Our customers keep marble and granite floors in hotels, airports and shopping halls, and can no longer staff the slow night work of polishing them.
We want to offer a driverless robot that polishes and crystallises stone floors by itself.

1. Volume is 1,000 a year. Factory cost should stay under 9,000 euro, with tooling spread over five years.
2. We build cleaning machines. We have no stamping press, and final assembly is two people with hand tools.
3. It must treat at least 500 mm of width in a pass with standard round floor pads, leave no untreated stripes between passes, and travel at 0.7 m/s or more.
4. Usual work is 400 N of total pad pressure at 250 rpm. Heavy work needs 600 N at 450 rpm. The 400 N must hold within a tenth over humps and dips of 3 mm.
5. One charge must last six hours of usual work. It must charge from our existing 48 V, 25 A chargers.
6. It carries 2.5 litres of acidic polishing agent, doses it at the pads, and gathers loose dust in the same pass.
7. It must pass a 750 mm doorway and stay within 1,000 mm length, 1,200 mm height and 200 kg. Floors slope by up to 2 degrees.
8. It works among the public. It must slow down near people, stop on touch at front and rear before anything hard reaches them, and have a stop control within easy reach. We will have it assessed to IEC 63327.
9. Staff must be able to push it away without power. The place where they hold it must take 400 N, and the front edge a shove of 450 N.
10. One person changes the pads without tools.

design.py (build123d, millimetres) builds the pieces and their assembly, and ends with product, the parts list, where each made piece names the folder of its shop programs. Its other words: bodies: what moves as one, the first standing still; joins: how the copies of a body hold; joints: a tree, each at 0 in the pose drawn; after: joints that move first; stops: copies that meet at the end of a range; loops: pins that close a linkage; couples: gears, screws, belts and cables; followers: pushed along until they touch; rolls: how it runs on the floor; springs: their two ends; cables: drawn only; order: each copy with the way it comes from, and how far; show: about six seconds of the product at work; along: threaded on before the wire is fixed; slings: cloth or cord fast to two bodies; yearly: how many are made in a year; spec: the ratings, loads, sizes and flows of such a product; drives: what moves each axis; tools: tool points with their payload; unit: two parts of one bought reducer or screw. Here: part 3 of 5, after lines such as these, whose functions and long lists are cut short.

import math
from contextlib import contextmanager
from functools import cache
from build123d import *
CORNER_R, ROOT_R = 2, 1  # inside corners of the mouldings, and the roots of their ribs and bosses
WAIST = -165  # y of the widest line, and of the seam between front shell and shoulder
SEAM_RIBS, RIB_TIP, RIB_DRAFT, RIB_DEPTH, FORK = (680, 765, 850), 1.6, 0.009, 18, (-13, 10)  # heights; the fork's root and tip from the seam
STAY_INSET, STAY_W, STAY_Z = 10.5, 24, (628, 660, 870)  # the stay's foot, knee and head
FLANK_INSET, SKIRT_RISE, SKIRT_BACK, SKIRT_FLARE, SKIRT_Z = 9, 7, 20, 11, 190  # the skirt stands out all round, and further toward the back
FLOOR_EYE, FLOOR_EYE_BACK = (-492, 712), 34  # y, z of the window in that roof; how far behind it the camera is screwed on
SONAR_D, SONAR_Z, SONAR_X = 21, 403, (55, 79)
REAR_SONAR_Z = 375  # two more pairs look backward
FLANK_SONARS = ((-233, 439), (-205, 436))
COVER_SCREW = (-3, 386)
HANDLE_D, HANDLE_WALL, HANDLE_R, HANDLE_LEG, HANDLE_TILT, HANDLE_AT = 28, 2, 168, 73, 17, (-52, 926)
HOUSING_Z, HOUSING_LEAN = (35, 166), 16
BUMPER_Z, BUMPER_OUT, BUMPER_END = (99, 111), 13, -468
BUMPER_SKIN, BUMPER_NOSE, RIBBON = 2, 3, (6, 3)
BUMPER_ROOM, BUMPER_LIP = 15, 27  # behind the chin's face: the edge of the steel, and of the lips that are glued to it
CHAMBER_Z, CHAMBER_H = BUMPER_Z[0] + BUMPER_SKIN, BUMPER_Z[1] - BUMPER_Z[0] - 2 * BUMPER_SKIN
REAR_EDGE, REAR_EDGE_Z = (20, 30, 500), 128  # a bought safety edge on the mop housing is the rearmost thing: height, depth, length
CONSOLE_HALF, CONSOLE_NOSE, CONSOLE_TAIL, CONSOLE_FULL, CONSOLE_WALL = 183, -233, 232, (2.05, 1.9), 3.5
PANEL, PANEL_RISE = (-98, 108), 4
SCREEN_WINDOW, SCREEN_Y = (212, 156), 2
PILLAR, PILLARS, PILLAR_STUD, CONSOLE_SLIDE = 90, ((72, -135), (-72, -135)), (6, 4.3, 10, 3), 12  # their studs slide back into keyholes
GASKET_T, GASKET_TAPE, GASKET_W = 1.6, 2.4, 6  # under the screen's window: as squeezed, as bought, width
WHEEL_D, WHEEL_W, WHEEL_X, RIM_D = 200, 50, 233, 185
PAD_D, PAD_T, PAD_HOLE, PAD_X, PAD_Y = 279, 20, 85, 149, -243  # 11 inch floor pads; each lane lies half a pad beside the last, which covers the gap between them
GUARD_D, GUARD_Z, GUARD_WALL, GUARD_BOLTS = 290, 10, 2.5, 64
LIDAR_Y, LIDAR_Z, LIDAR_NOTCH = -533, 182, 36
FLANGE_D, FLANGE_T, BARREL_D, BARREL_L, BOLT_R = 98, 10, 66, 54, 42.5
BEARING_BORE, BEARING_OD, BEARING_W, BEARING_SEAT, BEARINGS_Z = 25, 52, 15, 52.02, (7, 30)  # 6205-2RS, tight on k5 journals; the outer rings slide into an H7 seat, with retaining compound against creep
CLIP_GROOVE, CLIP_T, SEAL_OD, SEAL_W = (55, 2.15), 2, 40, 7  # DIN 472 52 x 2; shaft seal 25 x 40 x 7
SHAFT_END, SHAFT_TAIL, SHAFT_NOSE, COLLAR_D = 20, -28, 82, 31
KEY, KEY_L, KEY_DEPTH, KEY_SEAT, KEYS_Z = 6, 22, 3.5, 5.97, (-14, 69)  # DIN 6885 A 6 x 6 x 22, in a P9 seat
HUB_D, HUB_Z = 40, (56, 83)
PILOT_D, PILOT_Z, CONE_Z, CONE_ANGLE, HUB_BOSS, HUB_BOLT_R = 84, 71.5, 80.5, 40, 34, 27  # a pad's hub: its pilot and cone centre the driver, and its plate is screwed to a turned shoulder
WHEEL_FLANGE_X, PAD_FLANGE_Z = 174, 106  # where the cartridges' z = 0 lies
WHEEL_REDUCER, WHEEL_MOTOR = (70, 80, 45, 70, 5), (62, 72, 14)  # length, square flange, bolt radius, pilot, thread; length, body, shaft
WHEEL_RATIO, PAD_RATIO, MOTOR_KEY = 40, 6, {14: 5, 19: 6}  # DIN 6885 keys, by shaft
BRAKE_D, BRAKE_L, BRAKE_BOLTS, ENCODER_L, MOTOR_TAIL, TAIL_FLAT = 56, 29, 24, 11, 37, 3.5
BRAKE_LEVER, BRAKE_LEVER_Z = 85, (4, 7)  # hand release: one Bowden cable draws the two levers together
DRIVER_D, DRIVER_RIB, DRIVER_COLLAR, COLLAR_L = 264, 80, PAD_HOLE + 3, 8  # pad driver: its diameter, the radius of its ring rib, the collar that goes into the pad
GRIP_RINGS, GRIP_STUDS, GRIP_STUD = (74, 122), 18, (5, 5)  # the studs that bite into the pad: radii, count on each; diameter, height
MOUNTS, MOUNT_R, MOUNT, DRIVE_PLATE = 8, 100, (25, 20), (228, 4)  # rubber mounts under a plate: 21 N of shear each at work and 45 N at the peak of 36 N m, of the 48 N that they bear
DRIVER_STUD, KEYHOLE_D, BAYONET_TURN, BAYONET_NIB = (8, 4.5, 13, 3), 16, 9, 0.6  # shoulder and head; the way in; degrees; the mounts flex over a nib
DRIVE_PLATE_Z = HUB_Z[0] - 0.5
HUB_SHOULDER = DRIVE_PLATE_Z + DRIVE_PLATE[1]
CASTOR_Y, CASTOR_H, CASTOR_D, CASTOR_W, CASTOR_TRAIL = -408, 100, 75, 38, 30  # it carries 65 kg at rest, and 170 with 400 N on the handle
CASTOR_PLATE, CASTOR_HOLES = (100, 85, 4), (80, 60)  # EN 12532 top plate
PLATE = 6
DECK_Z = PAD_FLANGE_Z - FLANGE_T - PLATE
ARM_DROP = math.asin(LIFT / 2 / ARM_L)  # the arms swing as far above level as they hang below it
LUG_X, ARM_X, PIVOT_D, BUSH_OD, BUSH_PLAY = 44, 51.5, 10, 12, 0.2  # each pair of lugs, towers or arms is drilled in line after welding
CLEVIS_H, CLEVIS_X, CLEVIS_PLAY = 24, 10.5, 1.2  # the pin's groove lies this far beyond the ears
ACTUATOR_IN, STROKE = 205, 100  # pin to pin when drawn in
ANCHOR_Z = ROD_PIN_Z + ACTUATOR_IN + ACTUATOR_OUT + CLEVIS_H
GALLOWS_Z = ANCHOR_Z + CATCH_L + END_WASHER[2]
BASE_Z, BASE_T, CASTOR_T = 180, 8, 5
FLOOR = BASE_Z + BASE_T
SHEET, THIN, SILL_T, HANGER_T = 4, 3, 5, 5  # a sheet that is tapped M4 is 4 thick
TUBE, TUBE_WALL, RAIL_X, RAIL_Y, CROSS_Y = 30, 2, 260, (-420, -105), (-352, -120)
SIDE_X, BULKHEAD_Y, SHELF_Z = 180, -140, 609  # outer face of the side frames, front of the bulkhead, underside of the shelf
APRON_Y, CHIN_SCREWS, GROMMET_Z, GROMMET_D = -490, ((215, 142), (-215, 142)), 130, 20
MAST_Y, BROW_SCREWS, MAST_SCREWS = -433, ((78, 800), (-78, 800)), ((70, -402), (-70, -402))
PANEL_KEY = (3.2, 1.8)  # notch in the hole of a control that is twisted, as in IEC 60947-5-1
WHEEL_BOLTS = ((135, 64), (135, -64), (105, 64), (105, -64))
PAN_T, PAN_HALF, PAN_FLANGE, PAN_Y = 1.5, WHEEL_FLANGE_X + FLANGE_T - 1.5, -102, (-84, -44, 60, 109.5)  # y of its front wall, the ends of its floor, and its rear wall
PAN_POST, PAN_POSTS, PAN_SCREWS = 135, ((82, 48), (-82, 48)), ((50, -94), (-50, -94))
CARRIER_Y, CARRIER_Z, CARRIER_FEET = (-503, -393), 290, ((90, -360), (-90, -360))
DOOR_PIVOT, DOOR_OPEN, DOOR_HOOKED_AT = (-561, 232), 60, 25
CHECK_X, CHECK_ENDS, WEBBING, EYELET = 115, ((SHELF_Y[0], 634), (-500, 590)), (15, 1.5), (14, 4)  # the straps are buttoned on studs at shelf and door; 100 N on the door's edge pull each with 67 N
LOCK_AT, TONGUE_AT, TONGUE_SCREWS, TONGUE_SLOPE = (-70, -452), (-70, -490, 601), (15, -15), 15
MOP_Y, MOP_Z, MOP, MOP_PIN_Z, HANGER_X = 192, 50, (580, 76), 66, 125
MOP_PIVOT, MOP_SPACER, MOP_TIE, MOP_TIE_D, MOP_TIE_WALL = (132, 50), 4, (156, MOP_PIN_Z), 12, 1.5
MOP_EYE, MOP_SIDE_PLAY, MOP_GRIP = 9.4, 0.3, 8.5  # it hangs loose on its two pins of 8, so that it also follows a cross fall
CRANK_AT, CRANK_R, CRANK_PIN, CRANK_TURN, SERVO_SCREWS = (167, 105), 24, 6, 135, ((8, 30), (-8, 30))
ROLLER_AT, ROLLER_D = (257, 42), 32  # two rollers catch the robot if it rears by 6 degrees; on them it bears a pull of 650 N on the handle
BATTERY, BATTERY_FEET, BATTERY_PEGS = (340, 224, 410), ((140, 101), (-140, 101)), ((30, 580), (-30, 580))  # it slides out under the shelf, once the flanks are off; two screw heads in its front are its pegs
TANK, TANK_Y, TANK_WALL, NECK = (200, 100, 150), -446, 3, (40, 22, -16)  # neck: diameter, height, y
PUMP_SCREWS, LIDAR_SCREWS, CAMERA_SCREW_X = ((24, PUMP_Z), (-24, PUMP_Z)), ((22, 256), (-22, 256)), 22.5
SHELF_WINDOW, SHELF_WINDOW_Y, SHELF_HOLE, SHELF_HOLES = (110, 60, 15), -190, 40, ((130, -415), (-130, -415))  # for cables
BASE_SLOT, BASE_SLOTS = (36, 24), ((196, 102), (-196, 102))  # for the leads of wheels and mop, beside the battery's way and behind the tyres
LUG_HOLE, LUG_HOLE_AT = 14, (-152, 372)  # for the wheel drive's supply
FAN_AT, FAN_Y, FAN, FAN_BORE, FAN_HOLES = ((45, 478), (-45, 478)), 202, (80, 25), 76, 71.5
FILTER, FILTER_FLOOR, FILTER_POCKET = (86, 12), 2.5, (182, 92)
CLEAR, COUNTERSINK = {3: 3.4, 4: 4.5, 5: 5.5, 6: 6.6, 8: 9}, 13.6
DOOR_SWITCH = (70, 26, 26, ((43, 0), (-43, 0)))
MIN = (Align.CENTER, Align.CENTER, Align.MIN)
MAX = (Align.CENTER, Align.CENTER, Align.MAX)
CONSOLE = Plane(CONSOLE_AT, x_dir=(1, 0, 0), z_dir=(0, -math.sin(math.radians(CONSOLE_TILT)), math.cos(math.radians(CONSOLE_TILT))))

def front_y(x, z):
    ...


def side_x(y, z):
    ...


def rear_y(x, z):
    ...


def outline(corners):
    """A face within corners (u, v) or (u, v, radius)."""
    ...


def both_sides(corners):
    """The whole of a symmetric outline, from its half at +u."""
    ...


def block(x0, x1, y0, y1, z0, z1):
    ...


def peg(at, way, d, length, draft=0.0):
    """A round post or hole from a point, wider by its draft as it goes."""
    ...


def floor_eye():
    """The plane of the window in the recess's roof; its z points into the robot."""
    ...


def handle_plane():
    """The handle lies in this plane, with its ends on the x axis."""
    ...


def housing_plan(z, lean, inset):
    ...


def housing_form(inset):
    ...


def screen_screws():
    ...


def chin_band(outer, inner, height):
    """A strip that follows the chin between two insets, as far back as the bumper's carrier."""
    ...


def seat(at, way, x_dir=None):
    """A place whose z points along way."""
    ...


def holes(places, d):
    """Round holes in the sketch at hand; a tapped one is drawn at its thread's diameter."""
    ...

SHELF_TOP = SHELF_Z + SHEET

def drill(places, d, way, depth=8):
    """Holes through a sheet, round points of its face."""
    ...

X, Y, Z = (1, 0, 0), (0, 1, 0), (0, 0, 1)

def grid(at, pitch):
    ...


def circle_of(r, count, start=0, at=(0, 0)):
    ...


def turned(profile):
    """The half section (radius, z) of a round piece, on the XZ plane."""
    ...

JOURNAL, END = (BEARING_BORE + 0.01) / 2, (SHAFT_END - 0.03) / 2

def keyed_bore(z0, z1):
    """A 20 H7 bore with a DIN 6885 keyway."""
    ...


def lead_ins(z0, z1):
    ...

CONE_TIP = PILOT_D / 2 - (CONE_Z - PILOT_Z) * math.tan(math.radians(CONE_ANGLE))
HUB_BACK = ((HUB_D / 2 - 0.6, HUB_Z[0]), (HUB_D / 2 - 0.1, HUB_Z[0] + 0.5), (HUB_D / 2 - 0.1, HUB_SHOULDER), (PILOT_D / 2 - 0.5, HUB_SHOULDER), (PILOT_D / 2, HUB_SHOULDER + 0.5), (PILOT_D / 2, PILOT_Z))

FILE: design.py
HUB_FRONT = ((HUB_BOSS / 2 - 0.5, HUB_Z[1]), (HUB_BOSS / 2, HUB_Z[1] - 0.5), (HUB_BOSS / 2, CONE_Z), (CONE_TIP, CONE_Z), (PILOT_D / 2, PILOT_Z))


def make_hub():
    with BuildPart() as hub:
        revolve(turned([(0, HUB_Z[0]), *HUB_BACK, *HUB_FRONT[-2::-1], (0, HUB_Z[1])]), Axis.Z)
        add(keyed_bore(*HUB_Z), mode=Mode.SUBTRACT)
        add(lead_ins(*HUB_Z), mode=Mode.SUBTRACT)
        with Locations((0, 0, CONE_Z)), PolarLocations(HUB_BOLT_R, 4, 45):
            Hole(CLEAR[5] / 2, CONE_Z - HUB_SHOULDER)
    return hub.part


def keyhole():
    """A stud's seat on the x axis, the way to it past a nib, and the hole that takes its head."""
    shoulder = DRIVER_STUD[0]
    way = 2 * MOUNT_R * math.sin(math.radians(BAYONET_TURN / 2))
    with BuildSketch() as slot:
        with Locations((-0.3, way / 2 + 0.7)):
            SlotCenterToCenter(way, shoulder + 1.6, rotation=90)
        with Locations((0, way)):
            Circle(KEYHOLE_D / 2)
        with Locations((shoulder / 2 + 3.25 - BAYONET_NIB, 3.6)):
            Circle(3, mode=Mode.SUBTRACT)
    return Pos(MOUNT_R, 0) * Rot(0, 0, BAYONET_TURN / 2) * slot.face()


def make_drive_plate():  # it is turned over for the head that runs the other way
    hole = keyhole()
    with BuildPart() as plate:
        with BuildSketch():
            Circle(DRIVE_PLATE[0] / 2)
            Circle(HUB_D / 2 + 0.05, mode=Mode.SUBTRACT)
            add(holes(circle_of(62, MOUNTS, 180 / MOUNTS), 36) + holes(circle_of(HUB_BOLT_R, 4, 45), 5), mode=Mode.SUBTRACT)
            add([Rot(0, 0, 360 * k / MOUNTS) * hole for k in range(MOUNTS)], mode=Mode.SUBTRACT)
        extrude(amount=DRIVE_PLATE[1])
    return plate.part


TREAD_Z = tuple(WHEEL_X + side * WHEEL_W / 2 - WHEEL_FLANGE_X for side in (-1, 1))
WEB_Z = (72, 77)
RIM_LUGS, RIM_LUG = 18, (10, 2.5)  # they key the tread against torque and side force: count; width, height

@cache
def wheel_casting():
    """The die casting: hub, web, rim and the lugs on it, all drafted from the web."""
    (z0, z1), (w0, w1), (h0, h1), r, core = TREAD_Z, WEB_Z, HUB_Z, RIM_D / 2, SHAFT_END / 2 - 0.4
    with BuildPart(mode=Mode.PRIVATE) as lug:
        with BuildSketch(Plane.XY.offset(w0)) as section:
            with Locations((r, 0)):
                Rectangle(2 * RIM_LUG[1], RIM_LUG[0])
        for z in (z0 + 6, z1 - 4):
            extrude(section.sketch, amount=z - w0, taper=1)
    with BuildPart(mode=Mode.PRIVATE) as casting:
        revolve(turned([(16, h0), (16.5, w0, 2), (r - 5.5, w0, 3), (r - 4.4, z0), (r - 0.7, z0), (r, w0), (r - 0.2, z1), (r - 4.6, z1), (r - 5, w1, 2), (16.6, w1, 2), (16.3, h1), (core, h1), (core - 0.6, w0), (core, h0)]), Axis.Z)
        with PolarLocations(0, RIM_LUGS, 180 / RIM_LUGS):
            add(lug.part)
    return casting.part


@cache
def make_wheel_centre():
    with BuildPart() as centre:
        add(wheel_casting())
        add(keyed_bore(*HUB_Z), mode=Mode.SUBTRACT)
        add(lead_ins(*HUB_Z), mode=Mode.SUBTRACT)
    return centre.part


def tread_section():
    (z0, z1), r = TREAD_Z, RIM_D / 2
    return turned([(r - 2, z0), (WHEEL_D / 2 - 0.4, z0, 7), (WHEEL_D / 2, (z0 + z1) / 2), (WHEEL_D / 2 - 0.4, z1, 7), (r - 2, z1)])


@cache
def make_tread():
    with BuildPart() as tread:
        revolve(tread_section(), Axis.Z)
        add(wheel_casting(), mode=Mode.SUBTRACT)
    return tread.part


def guard_form(inset, bottom):
    r = GUARD_D / 2 - inset
    return revolve(turned([(0, bottom), (r + (GUARD_Z - bottom) / 57, bottom), (r - (DECK_Z - inset - GUARD_Z) / 57, DECK_Z - inset, 8 - inset), (0, DECK_Z - inset)]), Axis.Z)


def make_guard():
    with BuildPart() as guard:
        add(guard_form(0, GUARD_Z))
        add(guard_form(GUARD_WALL, 0), mode=Mode.SUBTRACT)
        with BuildSketch(Plane.XY.offset(DECK_Z)):
            Circle(BOLT_R + 9)
            add(holes(circle_of(GUARD_BOLTS, 4), CLEAR[5]))
        extrude(amount=-GUARD_WALL, mode=Mode.SUBTRACT)
    return guard.part


MOUNT_Z = PAD_FLANGE_Z - DRIVE_PLATE_Z - DRIVE_PLATE[1] - MOUNT[1]  # the mounts stand on the pad driver here


def grip_studs():
    d, height = GRIP_STUD
    return [Solid.make_cone(d / 2, d / 4, height, Plane((*p, PAD_T), z_dir=(0, 0, -1))) for radius in GRIP_RINGS for p in circle_of(radius, GRIP_STUDS, 5)]


def make_pad_driver():
    z, r, collar, ring_r = PAD_T, DRIVER_D / 2, DRIVER_COLLAR / 2, DRIVER_RIB
    pilot, mouth = PILOT_D / 2, MOUNT_Z + MOUNT[1] - 2
    socket = [(pilot + 4, z + 4, ROOT_R), (pilot + 3.6, mouth), (pilot + 2, mouth), (pilot + 1, mouth - 2), (pilot + 0.6, z + 4, ROOT_R)]  # round the hub, with room to tilt
    with BuildPart() as driver:
        revolve(turned([(collar - 3.6, z - COLLAR_L), (collar - 1.8, z - COLLAR_L), (collar - 0.1, z - 5), (collar, z, ROOT_R), (r, z), (r - 0.3, z + 14), (r - 3, z + 14), (r - 3.3, z + 4, CORNER_R),
                        (ring_r + 1.6, z + 4, ROOT_R), (ring_r + 1.3, z + 14), (ring_r - 1.3, z + 14), (ring_r - 1.6, z + 4, ROOT_R), *socket, (collar - 4, z + 4)]), Axis.Z)
        with BuildSketch(Plane.YZ.offset(ring_r)) as rib:
            add(outline(both_sides([(3, z + 3), (3, z + 4), (1.3, z + 4, ROOT_R), (1.05, z + 13)])))
        ribs = extrude(rib.sketch, amount=r - ring_r - 2, mode=Mode.PRIVATE)
        with PolarLocations(0, MOUNTS, 180 / MOUNTS):
            add(ribs)
        add(grip_studs())
        seat_r = MOUNT[0] / 2
        mount_seat = revolve(turned([(0, z + 3), (seat_r + 2, z + 3), (seat_r + 2, z + 4), (seat_r, z + 4, ROOT_R), (seat_r - 0.3, MOUNT_Z), (0, MOUNT_Z)]), Axis.Z, mode=Mode.PRIVATE)
        with PolarLocations(MOUNT_R, MOUNTS):
            add(mount_seat)
        with Locations(Plane((0, 0, z), x_dir=X, z_dir=(0, 0, -1))), PolarLocations(MOUNT_R, MOUNTS):
            CounterSinkHole(CLEAR[6] / 2, COUNTERSINK / 2, 8, 90)
    return driver.part


# ================================================================ bought parts
def round_part(profile):
    with BuildPart() as part:
        revolve(turned(profile), Axis.Z)
    return part.part


def washer(bore, outside, t):
    return round_part([(bore / 2, 0), (outside / 2, 0), (outside / 2, t), (bore / 2, t)])


def socketed(profile, top, af):
    with BuildPart() as screw:
        revolve(turned(profile), Axis.Z)
        with BuildSketch(Plane.XY.offset(top)):
            RegularPolygon(af / 2, 6, major_radius=False)
        extrude(amount=-0.55 * af, mode=Mode.SUBTRACT)
    return screw.part


@cache
def screw(name):
    """A standard screw by its name."""
    standard, size = name.split()
    d, length = map(float, size.lstrip("M").split("x"))
    shank = [(0, -length), (0.4 * d, -length), (d / 2, 0.1 * d - length)]
    if standard == "ISO4762":
        head, af = {3: (5.5, 2.5), 4: (7, 3), 5: (8.5, 4), 6: (10, 5), 8: (13, 6)}[d]
        return socketed([*shank, (d / 2, 0), (head / 2, 0), (head / 2, 0.9 * d), (head / 2 - 0.1 * d, d), (0, d)], d, af)
    if standard == "ISO7380":
        head, af = {4: (7.6, 2.5), 5: (9.5, 3), 6: (10.5, 4), 8: (14, 5)}[d]
        return socketed([*shank, (d / 2, 0), (head / 2, 0), (head / 2, 0.1 * d), (0.7 * af, 0.55 * d), (0, 0.55 * d)], 0.55 * d, af)
    if standard == "ISO4017":
        with BuildPart() as bolt:
            revolve(turned([*shank, (d / 2, 0), (0, 0)]), Axis.Z)
            with BuildSketch():
                RegularPolygon(6.5, 6, major_radius=False)
            extrude(amount=5.3)
        return bolt.part
    if standard == "ISO10642":
        return socketed([*shank, (d / 2, -0.62 * d), (1.12 * d, 0), (0, 0)], 0, 4)
    return socketed([(0, -length), (0.4, -length), (d / 2, 0.8 * d - length), (d / 2, 0), (4, 0), (4, 2), (2.6, 3.4), (0, 3.4)], 3.4, 2.5)


@cache
def standoff(d, length, stud):
    with BuildPart() as post:
        with BuildSketch():
            RegularPolygon(d / 2 + 1.5, 6, major_radius=False)
        extrude(amount=length)
        Cylinder(d / 2, stud, align=MAX)
        with Locations((0, 0, length)):
            Hole(d / 2, min(length - 2, 3 * d))
    return post.part


@cache
def nut(d, af, height, over_insert=0):
    """A hexagon nut; a lock nut is higher by its nylon insert."""
    with BuildPart() as part:
        with BuildSketch():
            RegularPolygon(af / 2, 6, major_radius=False)
        extrude(amount=height)
        if over_insert:
            Cylinder(af / 2 - 0.5, over_insert, align=MIN)
        Cylinder(d / 2, 2 * height, align=MIN, mode=Mode.SUBTRACT)
    return part.part


def make_bearing_inner():
    return washer(BEARING_BORE, 33.6, BEARING_W)


def make_bearing_outer():
    return round_part([(16.9, 0.5), (22, 0.5), (22, 0), (25.4, 0), (26, 0.6), (26, 14.4), (25.4, 15), (22, 15), (22, 14.5), (16.9, 14.5)])


def make_circlip():
    with BuildPart() as clip:
        with BuildSketch():
            Circle(CLIP_GROOVE[0] / 2)
            with Locations((0, -0.8)):
                Circle(23.6, mode=Mode.SUBTRACT)
            with Locations((0, -26)):
                Rectangle(14, 12, mode=Mode.SUBTRACT)
        extrude(amount=CLIP_T)
    return clip.part


def make_shaft_seal():
    return round_part([(JOURNAL, 1), (14, 0.5), (14, 5), (18, 5), (18, 0), (SEAL_OD / 2 - 0.2, 0), (SEAL_OD / 2 + 0.15, 1), (SEAL_OD / 2 + 0.15, SEAL_W), (13.2, SEAL_W), (JOURNAL, 2)])


def make_key():
    with BuildPart() as key:
        with BuildSketch(Plane.YZ.offset(SHAFT_END / 2 - KEY_DEPTH)):
            SlotOverall(KEY_L, KEY, rotation=90)
        extrude(amount=KEY)
    return key.part


def make_reducer_case(length, square, bolts, pilot, tapped):
    """In the cartridge's frame: the output face is z = 0."""
    with BuildPart() as case:
        revolve(turned([(0, 2), (BEARING_OD / 2 - 0.5, 2), (BEARING_OD / 2 - 0.03, 1.5), (BEARING_OD / 2 - 0.03, 0), (FLANGE_D / 2, 0), (FLANGE_D / 2, -15), (45, -17), (45, 14 - length), (0, 14 - length)]), Axis.Z)
        with BuildSketch(Plane.XY.offset(-length)):
            RectangleRounded(square, square, 7)
        extrude(amount=14)
        revolve(turned([(0, 2), (20.2, 2), (20.2, -13), (35, -13), (35, 16 - length), (15.2, 16 - length), (15.2, 3 - length), (pilot / 2, 3 - length), (pilot / 2, -length), (0, -length)]), Axis.Z, mode=Mode.SUBTRACT)
        add([peg((*p, -12), Z, 6, 12) for p in circle_of(BOLT_R, 4, 45)] + [peg((*p, -length), Z, tapped, tapped + 6) for p in circle_of(bolts, 4, 45)], mode=Mode.SUBTRACT)
    return case.part


def make_reducer_output(length):
    with BuildPart() as output:
        revolve(turned([(0, 1), (20, 1), (20, -13.2), (34, -13.2), (34, 18 - length), (15.5, 18 - length), (15.5, -31), (0, -31)]), Axis.Z)
        add(keyed_bore(SHAFT_TAIL - 1, 1), mode=Mode.SUBTRACT)
    return output.part


def make_reducer_input(length, shaft):
    with BuildPart() as sun:
        revolve(turned([(0, -31.2), (15, -31.2), (15, 17.8 - length), (18, 17.8 - length), (18, 16.2 - length), (15, 16.2 - length), (15, 3.5 - length),
                        (shaft / 2, 3.5 - length), (shaft / 2, 26 - length), (0, 26 - length)]), Axis.Z)
        key = MOTOR_KEY[shaft]
        add(block(0, shaft / 2 + key / 2 - 0.2, -key / 2 - 0.02, key / 2 + 0.02, 3 - length, 26 - length), mode=Mode.SUBTRACT)  # keyway
    return sun.part


def make_stator(length, body, shaft, square, bolts, pilot, tapped, tail):
    """A servo motor's case and winding; its flange face is z = 0 and its shaft points to +z."""
    with BuildPart() as stator:
        revolve(turned([(0, 2.5), (pilot / 2 - 0.5, 2.5), (pilot / 2 - 0.02, 2), (pilot / 2 - 0.02, 0), (body / 2, 0), (body / 2, 14 - length), (body / 2 - 1, 14 - length), (body / 2 - 1, 13 - length), (body / 2, 13 - length), (body / 2, -length, 3), (0, -length)]), Axis.Z)
        with BuildSketch():
            RectangleRounded(square, square, 7)
            add(holes(circle_of(bolts, 4, 45), CLEAR[tapped]), mode=Mode.SUBTRACT)
        extrude(amount=-8)
        with Locations((0, body / 2, 24 - length)):  # keyed socket for power and Hall sensors
            Box(22, 18, 20)
        room = [(0, 2.5), (shaft / 2 + 0.1, 2.5), (shaft / 2 + 0.1, -10), (0.3 * body, -10), (0.3 * body, 12 - length), (4.1, 12 - length), (4.1, -length if tail else 4 - length), (0, -length if tail else 4 - length)]
        revolve(turned(room), Axis.Z, mode=Mode.SUBTRACT)
        if tail:
            add([peg((*p, -length), Z, 3, 7) for p in circle_of(BRAKE_BOLTS, 3, 90)], mode=Mode.SUBTRACT)
    return stator.part


def make_rotor(length, body, shaft, tail):
    end = -length - tail if tail else 5 - length
    with BuildPart() as rotor:
        revolve(turned([(0, 25), (shaft / 2 - 0.5, 25), (shaft / 2, 24.5), (shaft / 2, -10.2), (0.3 * body - 0.5, -10.2), (0.3 * body - 0.5, 12.2 - length), (4, 12.2 - length), (4, end), (0, end)]), Axis.Z)
        key = MOTOR_KEY[shaft]
        add(block(0, shaft / 2 + key / 2 - 0.5, -key / 2, key / 2, 5, 23))  # its key
        if tail:
            add(block(TAIL_FLAT, 5, -5, 5, end, -length), mode=Mode.SUBTRACT)  # the flat that drives the brake's disc
    return rotor.part


def make_brake_body():
    with BuildPart() as brake:
        revolve(turned([(20.5, 0), (BRAKE_D / 2, 0), (BRAKE_D / 2, 8), (BRAKE_D / 2 - 1, 8), (BRAKE_D / 2 - 1, 9), (BRAKE_D / 2, 9), (BRAKE_D / 2, BRAKE_L), (4.2, BRAKE_L), (4.2, 10.2), (8, 10.2), (8, 5.2), (20.5, 5.2)]), Axis.Z)
        with BuildSketch(Plane.XY.offset(BRAKE_LEVER_Z[0])):
            add(outline(both_sides([(5, -BRAKE_LEVER - 6, 4), (7, -BRAKE_D / 2 - 5, 5), (BRAKE_D / 2 + 4, -BRAKE_D / 2 - 3, 24), (BRAKE_D / 2 + 4, 5, 3)])))
            Circle(BRAKE_D / 2 - 1, mode=Mode.SUBTRACT)
            add(holes([(0, -BRAKE_LEVER)], 2.5), mode=Mode.SUBTRACT)
        extrude(amount=BRAKE_LEVER_Z[1] - BRAKE_LEVER_Z[0])
        add([peg((*p, 0), Z, 3.2, BRAKE_L) for p in circle_of(BRAKE_BOLTS, 3, -90)] + [peg((x, 0, BRAKE_L - 6), Z, 3, 6) for x in (19, -19)], mode=Mode.SUBTRACT)
    return brake.part


def make_brake_disc():
    with BuildPart() as rotor:
        revolve(turned([(4.02, 0.1), (20, 0.1), (20, 5.1), (7.5, 5.1), (7.5, 10), (4.02, 10)]), Axis.Z)
        add(block(TAIL_FLAT + 0.02, 5, -3, 3, 0.1, 10))
    return rotor.part


def make_encoder():
    with BuildPart() as encoder:
        with BuildSketch():
            SlotCenterToCenter(38, 9)
            add(holes([(19, 0), (-19, 0)], 3.2), mode=Mode.SUBTRACT)
        extrude(amount=2)
        Cylinder(15, ENCODER_L, align=MIN)
        Cylinder(4.1, ENCODER_L - 2, align=MIN, mode=Mode.SUBTRACT)
    return encoder.part


def make_pad_mount():
    """It has a tapped hole at each end."""
    d, height = MOUNT
    return round_part([(0, 6), (3, 6), (3, 0), (d / 2, 0), (d / 2, 2), (d / 2 - 1, height / 2), (d / 2, height - 2), (d / 2, height), (3, height), (3, height - 6), (0, height - 6)])


def low_stud(sizes, thread):
    """A shoulder screw with a low head; its thread points to -z."""
    shoulder, length, head, height = sizes
    return socketed([(0, -5), (0.4 * thread, -5), (thread / 2, -4.4), (thread / 2, 0), (shoulder / 2, 0), (shoulder / 2, length), (head / 2, length), (head / 2, length + height - 1), (head / 2 - 1, length + height), (0, length + height)], length + height, 3)


LOCK_FLANGE = (52, PAD_T - COLLAR_L)  # the centre lock pinches the pad to here: radius, z


def make_pad_lock():
    """Its six fingers snap over the rim of the driver's bore."""
    (r, z), bore, rim = LOCK_FLANGE, DRIVER_COLLAR / 2 - 4, PAD_T + 4
    with BuildPart() as lock:
        revolve(turned([(bore - 1.5, z - 2), (r, z - 2), (r, z), (bore - 0.1, z), (bore - 0.1, rim), (bore + 0.5, rim), (bore - 0.7, rim + 4), (bore - 1.5, rim + 4)]), Axis.Z)
        with Locations((0, 0, z)), PolarLocations(bore, 6):
            Box(12, 26, 20, align=MIN, mode=Mode.SUBTRACT)
    return lock.part


def make_pad():
    """As it sits: its hole is stretched over the driver's collar and pinched by the centre lock, and the studs have sunk into its back."""
    r = DRIVER_COLLAR / 2 - 0.3
    with BuildPart() as pad:
        revolve(turned([(r, LOCK_FLANGE[1]), LOCK_FLANGE, (LOCK_FLANGE[0] + 12, 0), (PAD_D / 2, 0, 3), (PAD_D / 2, PAD_T), (r, PAD_T)]), Axis.Z)
        add(grip_studs(), mode=Mode.SUBTRACT)
    return pad.part


def make_bush():
    bore = (PIVOT_D + BUSH_PLAY) / 2
    return round_part([(bore, 1), (9, 1), (9, 0), (BUSH_OD / 2 + 0.04, 0), (BUSH_OD / 2 + 0.04, -5.2), (BUSH_OD / 2 - 0.2, -6), (bore, -6)])


def shoulder_screw(length):
    r = PIVOT_D / 2 - 0.01
    return socketed([(0, -13), (3.3, -13), (4, -12), (4, 0), (r, 0), (r, length), (8, length), (8, length + 6), (7, length + 7), (0, length + 7)], length + 7, 5)


CLEVIS_GRIP = 2 * (CLEVIS_X + PLATE)


def make_clevis_pin():
    groove = -CLEVIS_GRIP - CLEVIS_PLAY
    return round_part([(0, 2), (5, 2), (5, 0), (3, 0), (3, groove), (2.5, groove), (2.5, groove - 0.75), (3, groove - 0.75), (3, groove - 3.3), (2.5, groove - 3.8), (0, groove - 3.8)])


def make_e_clip():
    with BuildPart() as clip:
        with BuildSketch():
            Circle(5.5)
            Circle(2.5, mode=Mode.SUBTRACT)
            Polygon((0, 2.05), (2, 2.05), (6, 3.5), (6, -3.5), (2, -2.05), (0, -2.05), align=None, mode=Mode.SUBTRACT)
        extrude(amount=0.7)
    return clip.part


def make_actuator_housing():
    """The rear pin is the origin, along y; the rod points to +z and the motor lies at -x."""
    with BuildPart() as housing:
        with BuildSketch(Plane.XY.offset(14)):
            with Locations((-19, 0)):
                SlotCenterToCenter(38, 44)
        extrude(amount=30)
        fillet(housing.edges().group_by(Axis.Z)[0] + housing.edges().group_by(Axis.Z)[-1], 2.5)
        Box(20, 20, 15, align=MIN)
        add([peg((0, -10, 0), Y, 20, 20), peg((0, 0, 44), Z, 33, 130), peg((0, 0, 174), Z, 36, 14), peg((-38, 0, 44), Z, 38, 58)])
        add([peg((0, -11, 0), Y, 6.4, 22), peg((0, 0, 42), Z, 20.2, 200)], mode=Mode.SUBTRACT)
    return housing.part


def make_actuator_rod():
    with BuildPart() as rod:
        add(peg((0, 0, 44), Z, 20, ACTUATOR_IN - 34))
        chamfer(rod.edges().group_by(Axis.Z)[-1], 2)
        add(peg((0, -11, ACTUATOR_IN), Y, 6.4, 22), mode=Mode.SUBTRACT)
    return rod.part


CASTOR_AXLE = (0, CASTOR_TRAIL, CASTOR_D / 2 - CASTOR_H)


def make_castor_plate():
    with BuildPart() as plate:
        with BuildSketch():
            RectangleRounded(*CASTOR_PLATE[:2], 8)
            add(holes(grid((0, 0), CASTOR_HOLES), CLEAR[8]), mode=Mode.SUBTRACT)
        extrude(amount=-CASTOR_PLATE[2])
        revolve(turned([(0, -2), (26, -2), (30, -10.5), (7, -10.5), (7, -19.2), (12, -19.2), (11, -22), (0, -22)]), Axis.Z)  # upper race and king pin
    return plate.part


def make_castor_fork():
    (_, y, z), inner = CASTOR_AXLE, CASTOR_W / 2 + 2.2
    with BuildPart() as fork:
        with BuildSketch(Plane.YZ):
            add(outline([(-28, -15), (-28, -26, 4), (y - 8, z - 18, 10), (y + 17, z - 5, 10), (28, -15)]))
        extrude(amount=inner + 4, both=True)
        add(block(-inner, inner, -60, 80, -120, -19), mode=Mode.SUBTRACT)
        add([peg((0, 0, -15), Z, 64, 4.4), peg((-inner - 4, y, z), X, 10, 2 * inner + 8), *[peg((side * (inner + 4), y, z), (side, 0, 0), 16, 6) for side in (1, -1)]])
        add(peg((0, 0, -20), Z, 14.2, 12), mode=Mode.SUBTRACT)
    return fork.part


def make_castor_wheel():
    r, w = CASTOR_D / 2, CASTOR_W / 2
    return round_part([(5.1, -w - 2), (13, -w - 2), (13, 5 - w), (26, 5 - w), (27, -w), (r, -w, 5), (r, w, 5), (27, w), (26, w - 5), (13, w - 5), (13, w + 2), (5.1, w + 2)])


def make_battery():
    width, depth, height = BATTERY
    front, back, poles = BULKHEAD_Y + SHEET, BULKHEAD_Y + SHEET + depth, height - 98
    with BuildPart() as battery:
        with Locations((0, front + depth / 2, 2)):
            Box(width, depth, height - 2, align=MIN)
        fillet(battery.edges().filter_by(Axis.Z), 12)
        add(block(-width, width, BULKHEAD_Y, front + 2, 0, height - 36), mode=Mode.SUBTRACT)  # it bears on the bulkhead with a band at its top
        add([block(x - 18, x + 18, front + 12, y + 11, 0, THIN) for x, y in BATTERY_FEET])  # plastic skids that end in its feet
        add([peg((x, back, poles), Y, 22, 14) for x in (100, 50)] + [block(-70, -30, back, back + 14, poles - 14, poles + 14), block(-130, -105, back, back + 10, poles - 10, poles + 10)])  # poles, charge plug, CAN
        add(block(-65, 65, back, back + 36, 210, 224).cut(block(-53, 53, back, back + 26, 210, 224)))  # a handle to draw it out, and a sunk grip in each side to carry it
        add([block(x - 25, x + 25, front + depth / 2 - 55, front + depth / 2 + 55, height - 65, height - 30) for x in (width / 2, -width / 2)], mode=Mode.SUBTRACT)
        add(drill([(x, y, 0) for x, y in BATTERY_FEET], CLEAR[8], Z) + [peg((x, front, z - FLOOR), Y, 6, 14) for x, z in BATTERY_PEGS], mode=Mode.SUBTRACT)
    return battery.part


def cased(unit, fins=0, studs=0, round_body=False, rows=1):
    """A unit in its case, on a foot with screw holes, with rows of sockets on one side or studs on top."""
    length, width, height, screws = unit
    with BuildPart() as case:
        with BuildSketch():
            RectangleRounded(2 * screws[0][0] + 12, 2 * screws[0][1] + 16, 3)
            add(holes(screws, CLEAR[4]), mode=Mode.SUBTRACT)
        extrude(amount=THIN)
        with BuildSketch():
            Circle(width / 2) if round_body else RectangleRounded(length, width, 3)
        extrude(amount=height)
        if fins:
            with Locations((0, 0, height)), GridLocations(0, (width - 10) / fins, 1, fins):
                Box(length, (width - 10) / fins - 3, 7, align=MAX, mode=Mode.SUBTRACT)
        if studs:
            with Locations((0, 0, height)), GridLocations(length / studs, 0, studs, 1):
                Cylinder(4, 14, align=MIN)
        elif round_body:
            with Locations((0, 0, height)):
                Cone(8, width / 2 - 4, 10, align=MAX, mode=Mode.SUBTRACT)
        else:
            with Locations([(0, -width / 2, height / 2 + 22 * (k - rows // 2)) for k in range(rows)]), GridLocations(22, 0, int(length / 24), 1):
                Box(16, 6, 10)
    return case.part


def make_fan():
    with BuildPart() as fan:
        with BuildSketch():
            RectangleRounded(FAN[0], FAN[0], 4)
            Circle(FAN_BORE / 2, mode=Mode.SUBTRACT)
            Circle(15)
            with PolarLocations(26, 7):
                Rectangle(28, 7, rotation=25)
            add(holes(grid((0, 0), (FAN_HOLES, FAN_HOLES)), CLEAR[4]), mode=Mode.SUBTRACT)
        extrude(amount=FAN[1])
    return fan.part


def make_fan_guard():
    with BuildPart() as guard:
        with BuildSketch():
            for r in (39, 31, 23, 15):
                Circle(r)
                Circle(r - 2, mode=Mode.SUBTRACT)
            for turn in (45, -45):
                Rectangle(FAN_HOLES * math.sqrt(2), 2.5, rotation=turn)
            add(holes(grid((0, 0), (FAN_HOLES, FAN_HOLES)), 8))
            add(holes(grid((0, 0), (FAN_HOLES, FAN_HOLES)), CLEAR[4]), mode=Mode.SUBTRACT)
        extrude(amount=1)
    return guard.part


def make_filter_frame():
    """A tray for the mat, whose floor is a finger guard."""
    size, depth = FILTER
    with BuildPart() as frame:
        with BuildSketch():
            RectangleRounded(size, size, 4)
        extrude(amount=depth)
        with BuildSketch(Plane.XY.offset(FILTER_FLOOR)):
            RectangleRounded(size - 4, size - 4, 2)
        extrude(amount=depth, mode=Mode.SUBTRACT)
        with BuildSketch():
            for r in range(FAN_BORE // 2, 10, -8):
                Circle(r)
                Circle(r - 6, mode=Mode.SUBTRACT)
            for turn in (45, -45):
                Rectangle(FAN_BORE + 2, 2.5, rotation=turn, mode=Mode.SUBTRACT)
            add(holes(grid((0, 0), (FAN_HOLES, FAN_HOLES)), CLEAR[4]))
        extrude(amount=FILTER_FLOOR, mode=Mode.SUBTRACT)
    return frame.part


def make_filter_mat():
    """It is cut a little larger than its tray, and clear of the screws."""
    size, depth = FILTER
    with BuildPart() as mat:
        with BuildSketch():
            Rectangle(size - 3.6, size - 3.6)
            add(holes(grid((0, 0), (FAN_HOLES + 3, FAN_HOLES + 3)), 13), mode=Mode.SUBTRACT)
        extrude(amount=depth - FILTER_FLOOR - 1.5)
    return mat.part


def make_door_switch():
    """The bolt that drops into the tongue lies inside its mouth."""
    with BuildPart() as switch:
        add(cased(DOOR_SWITCH))
        with Locations((0, DOOR_SWITCH[1] / 2, 16)):
            Box(20, 34, 10, mode=Mode.SUBTRACT)
    return switch.part


def make_door_tongue():
    """Its foot is z = 0; the blade leans along the door's swing."""
    with BuildPart() as tongue:
        with BuildSketch():
            RectangleRounded(2 * TONGUE_SCREWS[0] + 12, 14, 3)
            add(holes([(x, 0) for x in TONGUE_SCREWS], CLEAR[4]), mode=Mode.SUBTRACT)
        extrude(amount=2)
        with BuildSketch(Plane.XZ.rotated((-TONGUE_SLOPE, 0, 0))):
            add(outline(both_sides([(7, 1), (7, 40, 4)])))
            with Locations((0, 32)):
                Rectangle(8, 8, mode=Mode.SUBTRACT)
        extrude(amount=1.25, both=True)
    return tongue.part


def make_check_strap():
    (fixed, free), (width, t), (eye, thick) = CHECK_ENDS, WEBBING, EYELET
    opened = Vector(DOOR_PIVOT) + (Vector(free) - Vector(DOOR_PIVOT)).rotate(Axis.Z, DOOR_OPEN)
    length, r, middle = (opened - Vector(fixed)).length, (fixed[0] - free[0] - t) / 2, (fixed[0] + free[0]) / 2
    ends = (((0, *fixed), (0, -1, 0)), ((0, *free), Y))
    with BuildPart() as strap:
        with BuildSketch(Plane.YZ):
            with Locations((middle, (fixed[1] + free[1] + math.pi * r) / 2)):
                SlotCenterToCenter(length, 2 * r + t, rotation=90)
                SlotCenterToCenter(length, 2 * r - t, rotation=90, mode=Mode.SUBTRACT)
        extrude(amount=width / 2, both=True)
        add([block(-width, width, middle, 0, fixed[1] + 10, 1000), block(-width, width, -700, middle, free[1] + 10, 1000)], mode=Mode.SUBTRACT)
        add([peg(at, way, eye, thick) for at, way in ends])
        add([peg(at, way, PILLAR_STUD[0] + 0.2, thick) for at, way in ends], mode=Mode.SUBTRACT)
    return strap.part


def make_lidar():
    back = CARRIER_Y[0] - LIDAR_Y
    with BuildPart() as lidar:
        revolve(turned([(0, 0), (19, 0, 5), (24, 44), (0, 44)]), Axis.Z)
        with BuildSketch(Plane.XY.offset(44)):
            RectangleRounded(2 * back, 2 * back, 4)
        extrude(amount=44)
        add([peg((x, back - 8, z - LIDAR_Z), Y, 4, 8) for x, z in LIDAR_SCREWS], mode=Mode.SUBTRACT)
    return lidar.part


def make_depth_camera():
    """Its back is z = 0, and it looks along +z."""
    with BuildPart() as camera:
        with BuildSketch():
            SlotOverall(90, 25)
        extrude(amount=25)
        with Locations((0, 0, 25)), GridLocations(18, 0, 3, 1):
            Cylinder(4, 0.6, align=MAX, mode=Mode.SUBTRACT)
        add([peg((x, 0, 0), Z, 3, 5) for x in (CAMERA_SCREW_X, -CAMERA_SCREW_X)], mode=Mode.SUBTRACT)
    return camera.part


def make_nose_camera():
    return round_part([(0, 4.5), (4, 4.5), (5, 5.5), (7, 5.5), (7, 0), (11, 0), (11, -16), (0, -16)])


def make_sonar():
    """The barb on its sleeve stands behind the cover's wall."""
    return round_part([(0, 0), (SONAR_D / 2 - 0.5, 0, 2), (SONAR_D / 2 + 0.2, -2.5), (SONAR_D / 2 + 0.2, -11), (SONAR_D / 2 + 0.9, -11.5), (SONAR_D / 2 - 1, -17), (SONAR_D / 2 - 1, -22), (0, -22)])


def make_screen():
    with BuildPart() as screen:
        with BuildSketch(Plane.XY.offset(-18)):
            with Locations((0, SCREEN_Y)):
                RectangleRounded(232, 174, 3)
        extrude(amount=18 + PANEL_RISE - CONSOLE_WALL - GASKET_T)
        with BuildSketch(Plane.XY.offset(-18)):
            with Locations((0, SCREEN_Y)):
                RectangleRounded(120, 208, 4)
            add(holes(screen_screws(), CLEAR[4]), mode=Mode.SUBTRACT)
        extrude(amount=-2)
    return screen.part


def make_screen_gasket():
    with BuildPart() as gasket:
        with BuildSketch():
            RectangleRounded(230, 172, 3)
            RectangleRounded(230 - 2 * GASKET_W, 172 - 2 * GASKET_W, 4, mode=Mode.SUBTRACT)
        extrude(amount=-GASKET_TAPE)
    return gasket.part


def panel_part(head, barrel, depth, keyed=False):
    """A button, lamp or socket: its head's section stands on the panel at z = 0, its threaded barrel goes through; a key keeps it from turning."""
    with BuildPart() as part:
        revolve(turned([(0, -depth), (barrel / 2 - 1.5, -depth), (barrel / 2 - 1.5, -14), (barrel / 2, -14), (barrel / 2, 0), *head]), Axis.Z)
        if keyed:
            with Locations((0, barrel / 2, 0)):
                Box(PANEL_KEY[0] - 0.2, 2 * PANEL_KEY[1] - 0.4, 3, align=MAX)
    return part.part


def panel_nut(barrel):
    with BuildPart() as nut:
        with BuildSketch():
            RegularPolygon(barrel / 2 + 1.5 + barrel / 30, 6, major_radius=False)
            Circle(barrel / 2, mode=Mode.SUBTRACT)
        extrude(amount=-3)
    return nut.part


def make_button():
    return panel_part([(9.5, 0), (9, 2), (6.5, 2), (6.5, 5, 1.5), (0, 5)], 16, 34)


def make_key_switch():
    with BuildPart() as switch:
        add(panel_part([(13, 0), (12.5, 3), (11, 7), (6, 7), (6, 6), (0, 6)], 19, 36, True))
        with Locations((0, 0, 6)):
            Box(2, 8, 8, mode=Mode.SUBTRACT)
    return switch.part


def make_lamp():
    return panel_part([(6.5, 0), (6, 1), (3, 1.8), (0, 2)], 10, 34)


def make_stop_button():
    return panel_part([(14.5, 0), (14.5, 5), (13, 5), (13, 8), (20, 9), (20, 15, 3), (10, 18), (0, 18.5)], 22, 42, True)


def make_charge_socket():
    return panel_part([(22, 0), (22, 26), (20, 30), (14, 30), (14, 12), (0, 12)], 30, 40, True)


def make_main_switch():
    with BuildPart() as switch:
        add(panel_part([(23, 0), (23, 20), (21, 22), (0, 22)], 30, 44, True))
        with Locations((0, 0, 22)):
            Box(9, 38, 15, align=MIN)
    return switch.part


def make_release_knob():
    return panel_part([(14.5, 0), (14.5, 5), (5, 7), (5, 28), (15, 31), (15, 38, 3), (0, 38)], 22, 42, True)


def make_card_reader():
    with BuildPart() as reader:
        with BuildSketch():
            RectangleRounded(56, 30, 3)
        extrude(amount=-6)
    return reader.part


def make_switch_strip():
    with BuildPart() as ribbon:
        add(chin_band(BUMPER_ROOM - RIBBON[1], BUMPER_ROOM - 0.05, RIBBON[0]))
    return ribbon.part


def make_bumper_sponge():
    with BuildPart() as sponge:
        add(chin_band(BUMPER_NOSE - BUMPER_OUT + 0.05, BUMPER_ROOM - RIBBON[1] - 0.05, CHAMBER_H))
    return sponge.part


def make_rear_edge():
    (height, depth, length), lean = REAR_EDGE, HOUSING_LEAN - 4
    with BuildPart() as edge:
        add(Solid.make_loft([housing_plan(REAR_EDGE_Z + share * height, lean, back - depth) for share, back in ((0, 7), (0.15, 2), (0.35, 0), (0.65, 0), (0.85, 2), (1, 7))], ruled=True))
        add(block(-length / 2, length / 2, MOP_Y, 400, 0, BASE_Z), mode=Mode.INTERSECT)
        add(housing_form(0), mode=Mode.SUBTRACT)
    return edge.part


def make_pump():
    """Its foot is z = 0."""
    with BuildPart() as pump:
        with BuildSketch():
            RectangleRounded(60, 46, 6)
        extrude(amount=10)
        add([peg((0, 0, 10), Z, 36, 38), peg((0, 0, 48), Z, 44, 24), *[peg((0, y, 60), (side, 0, 0), 6, 32) for side, y in ((1, -8), (-1, -8), (1, 8))]])
        add([peg((x, 0, 0), Z, 4, 8) for x, _ in PUMP_SCREWS], mode=Mode.SUBTRACT)
    return pump.part


def make_nozzle():
    return round_part([(0.6, -22), (4, -22), (5, -10), (6, -10), (6, 0), (9, 0), (9, 14), (3, 16), (2.2, 26), (1.2, 26), (1.2, -18)])


def make_tank_cap():
    r, depth = NECK[0] / 2, TANK[2] + NECK[1] - 8
    return round_part([(0, 16), (2.4, 16), (3, 3), (r + 2.5, 3, 2), (r + 2.5, -13), (r + 0.5, -13), (r - 1, -11), (r - 1, 0), (3, 0), (3, 12 - depth), (8, 10 - depth), (8, -depth), (0, -depth)])


def make_mop():
    length, width = MOP
    with BuildPart() as mop:
        with BuildSketch(Plane.XY.offset(-12)):
            RectangleRounded(length + 16, width + 10, 8)
        extrude(amount=12 + THIN + 2)
        add([block(-length / 2, length / 2, -width / 2, width / 2, 0, THIN), block(50 - length / 2, length / 2 - 50, -width, width, 0, 10)], mode=Mode.SUBTRACT)  # pockets for the plate's ends
    return mop.part


def make_detent_pin():
    return round_part([(0, 12), (8, 12, 2), (8, 7), (7, 6), (7, 0), (4, 0), (4, -MOP_GRIP), (4.6, -MOP_GRIP - 1.4), (4, -MOP_GRIP - 2.8), (4, -MOP_GRIP - 7.5), (3, -MOP_GRIP - 8.5), (0, -MOP_GRIP - 8.5)])


def make_mop_servo():
    """Its face is z = 0, with the output on the z axis."""
    with BuildPart() as case:
        with BuildSketch():
            with Locations((0, 12)):
                RectangleRounded(28, 50, 3)
        extrude(amount=-36)
        Cylinder(6, HANGER_T, align=MIN)
        add([peg((0, 0, -8), Z, 6.1, 20)] + [peg((*p, -7), Z, 4, 7) for p in SERVO_SCREWS], mode=Mode.SUBTRACT)
    return case.part


def make_mop_crank():
    """The servo's splined output, with its horn and pin."""
    with BuildPart() as crank:
        with BuildSketch(Plane.XY.offset(HANGER_T + 0.5)):
            with Locations((-CRANK_R / 2, 0)):
                SlotCenterToCenter(CRANK_R, 12)
        extrude(amount=3)
        add([peg((0, 0, -7.9), Z, 6, 14), peg((-CRANK_R, 0, HANGER_T + 1), Z, CRANK_PIN, MOP_SPACER + HANGER_T)])
    return crank.part


def make_roller():
    r = ROLLER_D / 2
    return round_part([(5.1, 0), (9, 0), (9, 0.5), (r, 0.5, 2), (r, 9, 2), (9, 9), (9, 9.5), (5.1, 9.5)])


def make_stop_pad():
    return round_part([(0, -4), (8.4, -4), (10, 0), (0, 0)])


def make_grommet():
    r = GROMMET_D / 2
    return round_part([(7.5, -THIN - 2), (r + 1, -THIN - 2), (r + 2, -THIN), (r, -THIN), (r, 0), (r + 2.5, 0), (r + 2.5, 2), (7.5, 2)])


def edge_trim(opening, t):
    """A rubber channel round an opening in a sheet, whose upper face is z = 0."""
    with BuildPart() as trim:
        for grow, z, height in ((3, 0, 1.5), (0, -t, t), (3, -t - 1.5, 1.5)):
            with BuildSketch(Plane.XY.offset(z)):
                add(Face(opening.face().outer_wire().offset_2d(grow)) if grow else opening)
                add(Face(opening.face().outer_wire().offset_2d(-1.5)), mode=Mode.SUBTRACT)
            extrude(amount=height)
    return trim.part


def make_cable_clip():
    """Its foot is z = 0, and the cable runs along x."""
    with BuildPart() as clip:
        Box(19, 19, 1.5, align=MIN)
        with BuildSketch(Plane.YZ):
            with Locations((0, 9)):
                RectangleRounded(16, 18, 5)
                RectangleRounded(13, 15, 3.5, mode=Mode.SUBTRACT)
        extrude(amount=4, both=True)
    return clip.part


def make_insert():
    return round_part([(2.5, -10), (3, -10), (3, 0), (2.5, 0)])


# ================================================================ every copy, in the order of assembly
PLACES, BODIES, JOINS, BENCH = {}, {"frame": []}, [], [[]]
UP, DOWN, AHEAD, BEHIND, HERE = Z, (0, 0, -1), (0, -1, 0), Y, Location()
SIDES = ((1, "left"), (-1, "right"))


def vector(v):
    return [round(c, 4) + 0.0 for c in v]

def z_of(place, sign=1):
    return vector(Plane(place).z_dir * sign)


def copies(piece, places, body="frame"):
    """Places copies of a piece on a body, and gives their names."""
    have = PLACES.setdefault(piece, [])
    names = [f"{piece}-{len(have) + k + 1}" for k in range(len(places))]
    have.extend(places)
    BODIES.setdefault(body, []).extend(names)
    return names


def step(names, way, travel, then=(), turn=None):
    """They come from a way, or along several moves, which are listed from their place outward; they may leave their place by a turn (point, axis, angle)."""
    how = {"path": [vector(Vector(*way) * travel), *map(vector, then)]} if then else {"from": vector(way), "travel": travel}
    if turn:
        how["turn"] = {"at": vector(turn[0]), "axis": vector(turn[1]), "angle": turn[2]}
    BENCH[-1].append({"put": names, **how} if BENCH[-1] else {"put": names})


def put(piece, places, way=None, travel=40, body="frame", then=(), **joined):
    """Puts copies in, from a way or else along their own z; then: further moves, mirrored on the right; joined: how each is joined, and to what."""
    names = copies(piece, places, body)
    ways = [(vector(way) if way else z_of(place), [(math.copysign(1, place.position.X) * x, y, z) for x, y, z in then]) for place in places]
    for k, w in enumerate(ways):
        if w not in ways[:k]:
            step([name for name, other in zip(names, ways) if other == w], w[0], travel, w[1])
    JOINS.extend([name, to if isinstance(to, str) else to[k], how] for how, to in joined.items() for k, name in enumerate(names))
    return names if len(names) > 1 else names[0]


def fasten(size, places, body="frame", then=()):
    return put(size, places, travel=float(size.split("x")[1]) + 2, body=body, then=then)


def lock_nuts(d, places, body="frame", travel=20, then=()):
    put(f"Lock nut M{d}", places, travel=travel, body=body, then=then)


def pivots(x, t, places, body="frame", then=()):
    """Shoulder screws go into tapped plates of thickness t, whose inner faces are at x and -x, and a nut on the inside jams each."""
    put("Shoulder screw", outward(x + t, places), travel=25, body=body)
    put("Jam nut", [seat((side * x, y, z), (-side, 0, 0)) for side in (1, -1) for y, z in places], travel=9, body=body, then=then)


@contextmanager
def aside(name, way, travel, then=(), turn=None):
    """What is put in meanwhile is built on the bench, and goes in as one."""
    BENCH.append([])
    yield
    steps_aside = BENCH.pop()
    BENCH[0].append({"group": name, "steps": steps_aside})
    step(["@" + name], way, travel, then, turn)


def flat_x(x):
    return Plane.YZ.offset(x).location


def either_side(x, t):
    """For a plate of thickness t that is drawn in side view, with its inner face at x and at -x."""
    return [flat_x(x), flat_x(-x - t)]


def outward(x, places):
    return [seat((side * x, y, z), (side, 0, 0)) for side in (1, -1) for y, z in places]


def in_console(places, z, way=1):
    return [CONSOLE.location * seat((x, y, z), (0, 0, way), X) for x, y in places]


def clevis(z, way, body, plate):
    """Two ears welded to a plate, round a pin at height z."""
    put("Clevis ear", [seat((x, PAD_Y, z), X, (0, way, 0)) for x in (CLEVIS_X, -CLEVIS_X - PLATE)], (0, 0, way), body=body, weld=plate)


def pin(z, body):
    put("Clevis pin", [seat((CLEVIS_GRIP / 2, PAD_Y, z), X)], travel=2 * CLEVIS_GRIP + 10, body=body, then=[(0, -300, 0)])
    name = put("E-clip", [seat((-CLEVIS_GRIP / 2 - CLEVIS_PLAY - 0.72, PAD_Y, z), X, Y)], AHEAD, 300, body)
    JOINS.append([name, name.replace("E-clip", "Clevis pin"), "snap"])


def cartridge(at, fixed, turning):
    """Housing, shaft, two bearings, circlip, seal and keys; gives the names of housing and shaft. The inner rings are pressed on first, and the set slides in by hand."""
    housing = put("Bearing housing", [at], body=fixed)
    with aside(turning + " shaft", z_of(at, -1), 100):
        shaft = put("Shaft", [at], body=turning)
        for z, way in zip(BEARINGS_Z, (-1, 1)):
            rings = copies("Bearing inner ring", [at * Pos(0, 0, z)], turning) + copies("Bearing outer ring", [at * Pos(0, 0, z)], fixed)
            step(rings, z_of(at, way), 60)
            JOINS.extend([[rings[0], shaft, "press"], [rings[1], housing, "glue"]])
    put("Circlip", [at * Pos(0, 0, BEARINGS_Z[0] - CLIP_T)], z_of(at, -1), 40, fixed, snap=housing)
    put("Shaft seal", [at * Pos(0, 0, BARREL_L - SEAL_W)], travel=40, body=fixed, press=housing)
    put("Key", [at * Pos(0, 0, z) for z in KEYS_Z], Plane(at).x_dir, 10, turning, press=shaft)
    return housing, shaft


def gear_motor(kind, at, fixed, turning, reducer, motor):
    """A planetary reducer with its motor, built on the bench and slid onto a cartridge's shaft."""
    rotor, back = turning + " rotor", at * Pos(0, 0, -reducer[0])
    step(copies(kind + " reducer", [at], fixed) + copies(kind + " reducer output", [at], turning) + copies(kind + " reducer input", [at], rotor), UP, 0)
    step(copies(kind + " stator", [back], fixed) + copies(kind + " rotor", [back], rotor), z_of(at, -1), 30)
    fasten({5: "ISO4762 M5x16", 8: "ISO4762 M8x20"}[reducer[4]], [back * seat((*p, -8), DOWN) for p in circle_of(reducer[2], 4, 45)], fixed)
    if kind == "Wheel":
        tail = back * Location((0, 0, -motor[0]), (180, 0, 0))
        step(copies("Brake", [tail], fixed) + copies("Brake disc", [tail], rotor), z_of(tail), 40)
        fasten("ISO4762 M3x35", [tail * Pos(*p, BRAKE_L) for p in circle_of(BRAKE_BOLTS, 3, -90)], fixed)
        put("Encoder", [tail * Pos(0, 0, BRAKE_L)], travel=15, body=fixed)
        fasten("ISO4762 M3x6", [tail * Pos(x, 0, BRAKE_L + 2) for x in (19, -19)], fixed)


def flange_screws(at, body):
    fasten("ISO4762 M6x25", [at * Pos(*p, FLANGE_T + PLATE) for p in circle_of(BOLT_R, 4, 45)], body)


def end_screw(at, body):
    put("End washer", [at * Pos(0, 0, HUB_Z[1])], travel=10, body=body)
    put("End screw", [at * Pos(0, 0, HUB_Z[1] + 3)], travel=18, body=body)


WHEEL_AT = {side: seat((side * WHEEL_FLANGE_X, 0, WHEEL_D / 2), (side, 0, 0), (0, 0, -side)) for side in (1, -1)}
HEAD_AT = {side: seat((side * PAD_X, PAD_Y, PAD_FLANGE_Z), DOWN, X) for side in (1, -1)}
TOP_PIN_Z = ANCHOR_Z - CLEVIS_H
ARM_WAY = Vector(0, -math.cos(ARM_DROP), -math.sin(ARM_DROP))
CASTOR_AT = Pos(0, CASTOR_Y, CASTOR_H)
DOOR_SONARS = [(side * x, front_y(x, SONAR_Z) - 4, SONAR_Z) for side in (1, -1) for x in SONAR_X]
SIDE_SONARS = {side: [(side * (side_x(y, z) - FLANK_INSET + 3), y, z) for y, z in FLANK_SONARS] for side in (1, -1)}
REAR_SONARS = [(side * x, rear_y(x, REAR_SONAR_Z) + 1, REAR_SONAR_Z) for side in (1, -1) for x in SONAR_X]
FLOOR_CAMERA = floor_eye().location * seat((0, 0, FLOOR_EYE_BACK), DOWN, X)
LANE_Y, LANE_Z = 100, BASE_Z - 9  # the wheels' leads run in clips under the base plate, behind the tyres
SHELF_LANE = ((149, -150), (149, 50))  # the leads to the back run in clips on the shelf

CLIPS = {  # by sheet: the side that they stand on; where, and the way of the cable
    "Shelf-1": (DOWN, [((36, -295, SHELF_Z), Y), ((-36, -295, SHELF_Z), Y), ((-55, -415, SHELF_Z), X), ((13, -295, SHELF_Z), Y), ((75, -420, SHELF_Z), X)]),
    "Bulkhead-1": (AHEAD, [((0, BULKHEAD_Y, 372), X), ((110, BULKHEAD_Y, 372), X), ((-110, BULKHEAD_Y, 372), X)]),
    "Base plate-1": (DOWN, [((x, LANE_Y, BASE_Z), X) for x in (-165, -105, -45, 35)]),
    "Side frame-1": (X, [((SIDE_X, 20, 550), Z), ((SIDE_X, -40, 525), Z), ((SIDE_X, -40, 415), Z), ((SIDE_X, -200, 570), Z), ((SIDE_X, -130, 505), Z), ((SIDE_X, -130, 395), Z),
                         ((SIDE_X, 55, 205), Y), ((SIDE_X, -20, 205), Y)]),
    "Side frame-2": ((-1, 0, 0), [((-SIDE_X, -69, 455), Z), ((-SIDE_X, 25, 526), Y), ((-SIDE_X, -233, 595), Z), ((-SIDE_X, 80, 460), Z), ((-SIDE_X, 80, 300), Z)]),
    "Carrier-1": (UP, [((140, -470, CARRIER_Z), Y)]),
    "Mast-1": (AHEAD, [((61, MAST_Y, 786), X)]),
}


def clips(*sheets):
    for sheet in sheets:
        side, places = CLIPS[sheet]
        put("Cable clip", [seat(at, side, way) for at, way in places], travel=10, glue=sheet)


def weld_frame():
    base = put("Base plate", [Pos(0, 0, BASE_Z)])
    put("Rail", [seat((side * RAIL_X, RAIL_Y[0], BASE_Z - TUBE / 2), Y, X) for side in (1, -1)], DOWN, weld=base)
    put("Cross tube", [seat((TUBE / 2 - RAIL_X, y, BASE_Z - TUBE / 2), X, Y) for y in CROSS_Y], DOWN, weld=base)
    JOINS.extend([f"Cross tube-{i}", f"Rail-{j}", "weld"] for i in (1, 2) for j in (1, 2))
    put("Castor bracket", [HERE], DOWN, weld=base)
    apron = put("Apron", [Plane.XZ.offset(-APRON_Y).location], DOWN, weld=base)
    put("Bumper carrier", [Pos(0, 0, CHAMBER_Z)], DOWN, weld=apron)
    bulkhead = put("Bulkhead", [Plane.XZ.offset(-BULKHEAD_Y - SHEET).location], UP, weld=base)
    lugs = put("Lift lug", either_side(LUG_X, PLATE), AHEAD, weld=bulkhead)
    gallows = put("Gallows", [Pos(0, 0, GALLOWS_Z)], UP, weld=bulkhead)
    shelf = put("Shelf", [HERE], UP, weld=bulkhead)
    sides = [put("Side frame", [place], (side, 0, 0), weld=base) for side, place in zip((1, -1), either_side(SIDE_X - SHEET, SHEET))]
    put("Outrigger", [Location((side * SIDE_X, *COVER_SCREW), (0, 0, 90 - 90 * side)) for side in (1, -1)], UP, weld=sides)
    put("Seam stay", [Location((0, WAIST + FORK[0] + 2 + STAY_W / 2, 0), (0, 0, 90 - 90 * side)) for side in (1, -1)], AHEAD, weld=sides)
    top = put("Top plate", [HERE], CONSOLE.z_dir)
    put("Handle lug", [handle_plane().location * seat((side * HANDLE_R, 0, 0), AHEAD, X) for side in (1, -1)], handle_plane().y_dir, weld=sides)
    JOINS.extend([a, b, "weld"] for a, b in [*((side, other) for side in sides for other in (bulkhead, shelf, top)), *((lug, other) for lug in lugs for other in (base, gallows))])


def dress_frame():
    clips("Shelf-1", "Bulkhead-1", "Base plate-1", "Side frame-1", "Side frame-2")
    put("Hole trim", [Pos(*p, SHELF_TOP) for p in SHELF_HOLES], travel=10, snap="Shelf-1")
    put("Window trim", [Pos(0, SHELF_WINDOW_Y, SHELF_TOP)], travel=10, snap="Shelf-1")
    put("Slot trim", [seat((*p, FLOOR), UP, Y) for p in BASE_SLOTS], travel=14, snap="Base plate-1")
    put("Lug trim", outward(LUG_X + PLATE, [LUG_HOLE_AT]), travel=12, snap=["Lift lug-1", "Lift lug-2"])


def fit_running_gear():
    for side, name in SIDES:
        at, wheel = WHEEL_AT[side], name + " wheel"
        with aside(wheel + " drive", DOWN, 200):
            put("Wheel bracket", [Rot(0, 0, 90 - 90 * side)])
            with aside(wheel + " cartridge", z_of(at, -1), 80):
                cartridge(at, "frame", wheel)
            with aside(wheel + " motor", z_of(at, -1), 35):
                gear_motor("Wheel", at, "frame", wheel, WHEEL_REDUCER, WHEEL_MOTOR)
            flange_screws(at, "frame")
        fasten("ISO4762 M6x12", [seat((side * x, y, BASE_Z - PLATE), DOWN) for x, y in WHEEL_BOLTS])  # from below: a drive drops out with the battery in place
        with aside(wheel, z_of(at), 60):
            centre = put("Wheel centre", [at], body=wheel)
            BENCH[-1].append({"put": copies("Tread", [at], wheel), "in_place": "poured"})  # injected round the centre in its mould
            JOINS.append([centre.replace("Wheel centre", "Tread"), centre, "overmould"])
        end_screw(at, wheel)
    put("Pan post", [seat((*p, BASE_Z), DOWN) for p in PAN_POSTS], travel=10)
    put("Belly pan", [HERE], DOWN, PAN_POST + 5)
    fasten("ISO4762 M5x8", [seat((*p, BASE_Z - drop - PAN_T), DOWN) for places, drop in ((PAN_SCREWS, 0), (PAN_POSTS, PAN_POST)) for p in places])
    step(copies("Castor plate", [CASTOR_AT]) + copies("Castor fork", [CASTOR_AT], "castor fork") + copies("Castor wheel", [CASTOR_AT * seat(CASTOR_AXLE, X)], "castor wheel"), DOWN, 40)
    bolts = grid((0, CASTOR_Y), CASTOR_HOLES)
    fasten("ISO4017 M8x20", [seat((*p, CASTOR_H - CASTOR_PLATE[2]), DOWN, Y) for p in bolts], then=[(300, 0, 0)])
    for pair, ahead in ((bolts[::2], 92), (bolts[1::2], 30)):
        lock_nuts(8, [Pos(*p, CASTOR_H + CASTOR_T) for p in pair], travel=14, then=[(0, -ahead, 0), (300, 0, 0)])
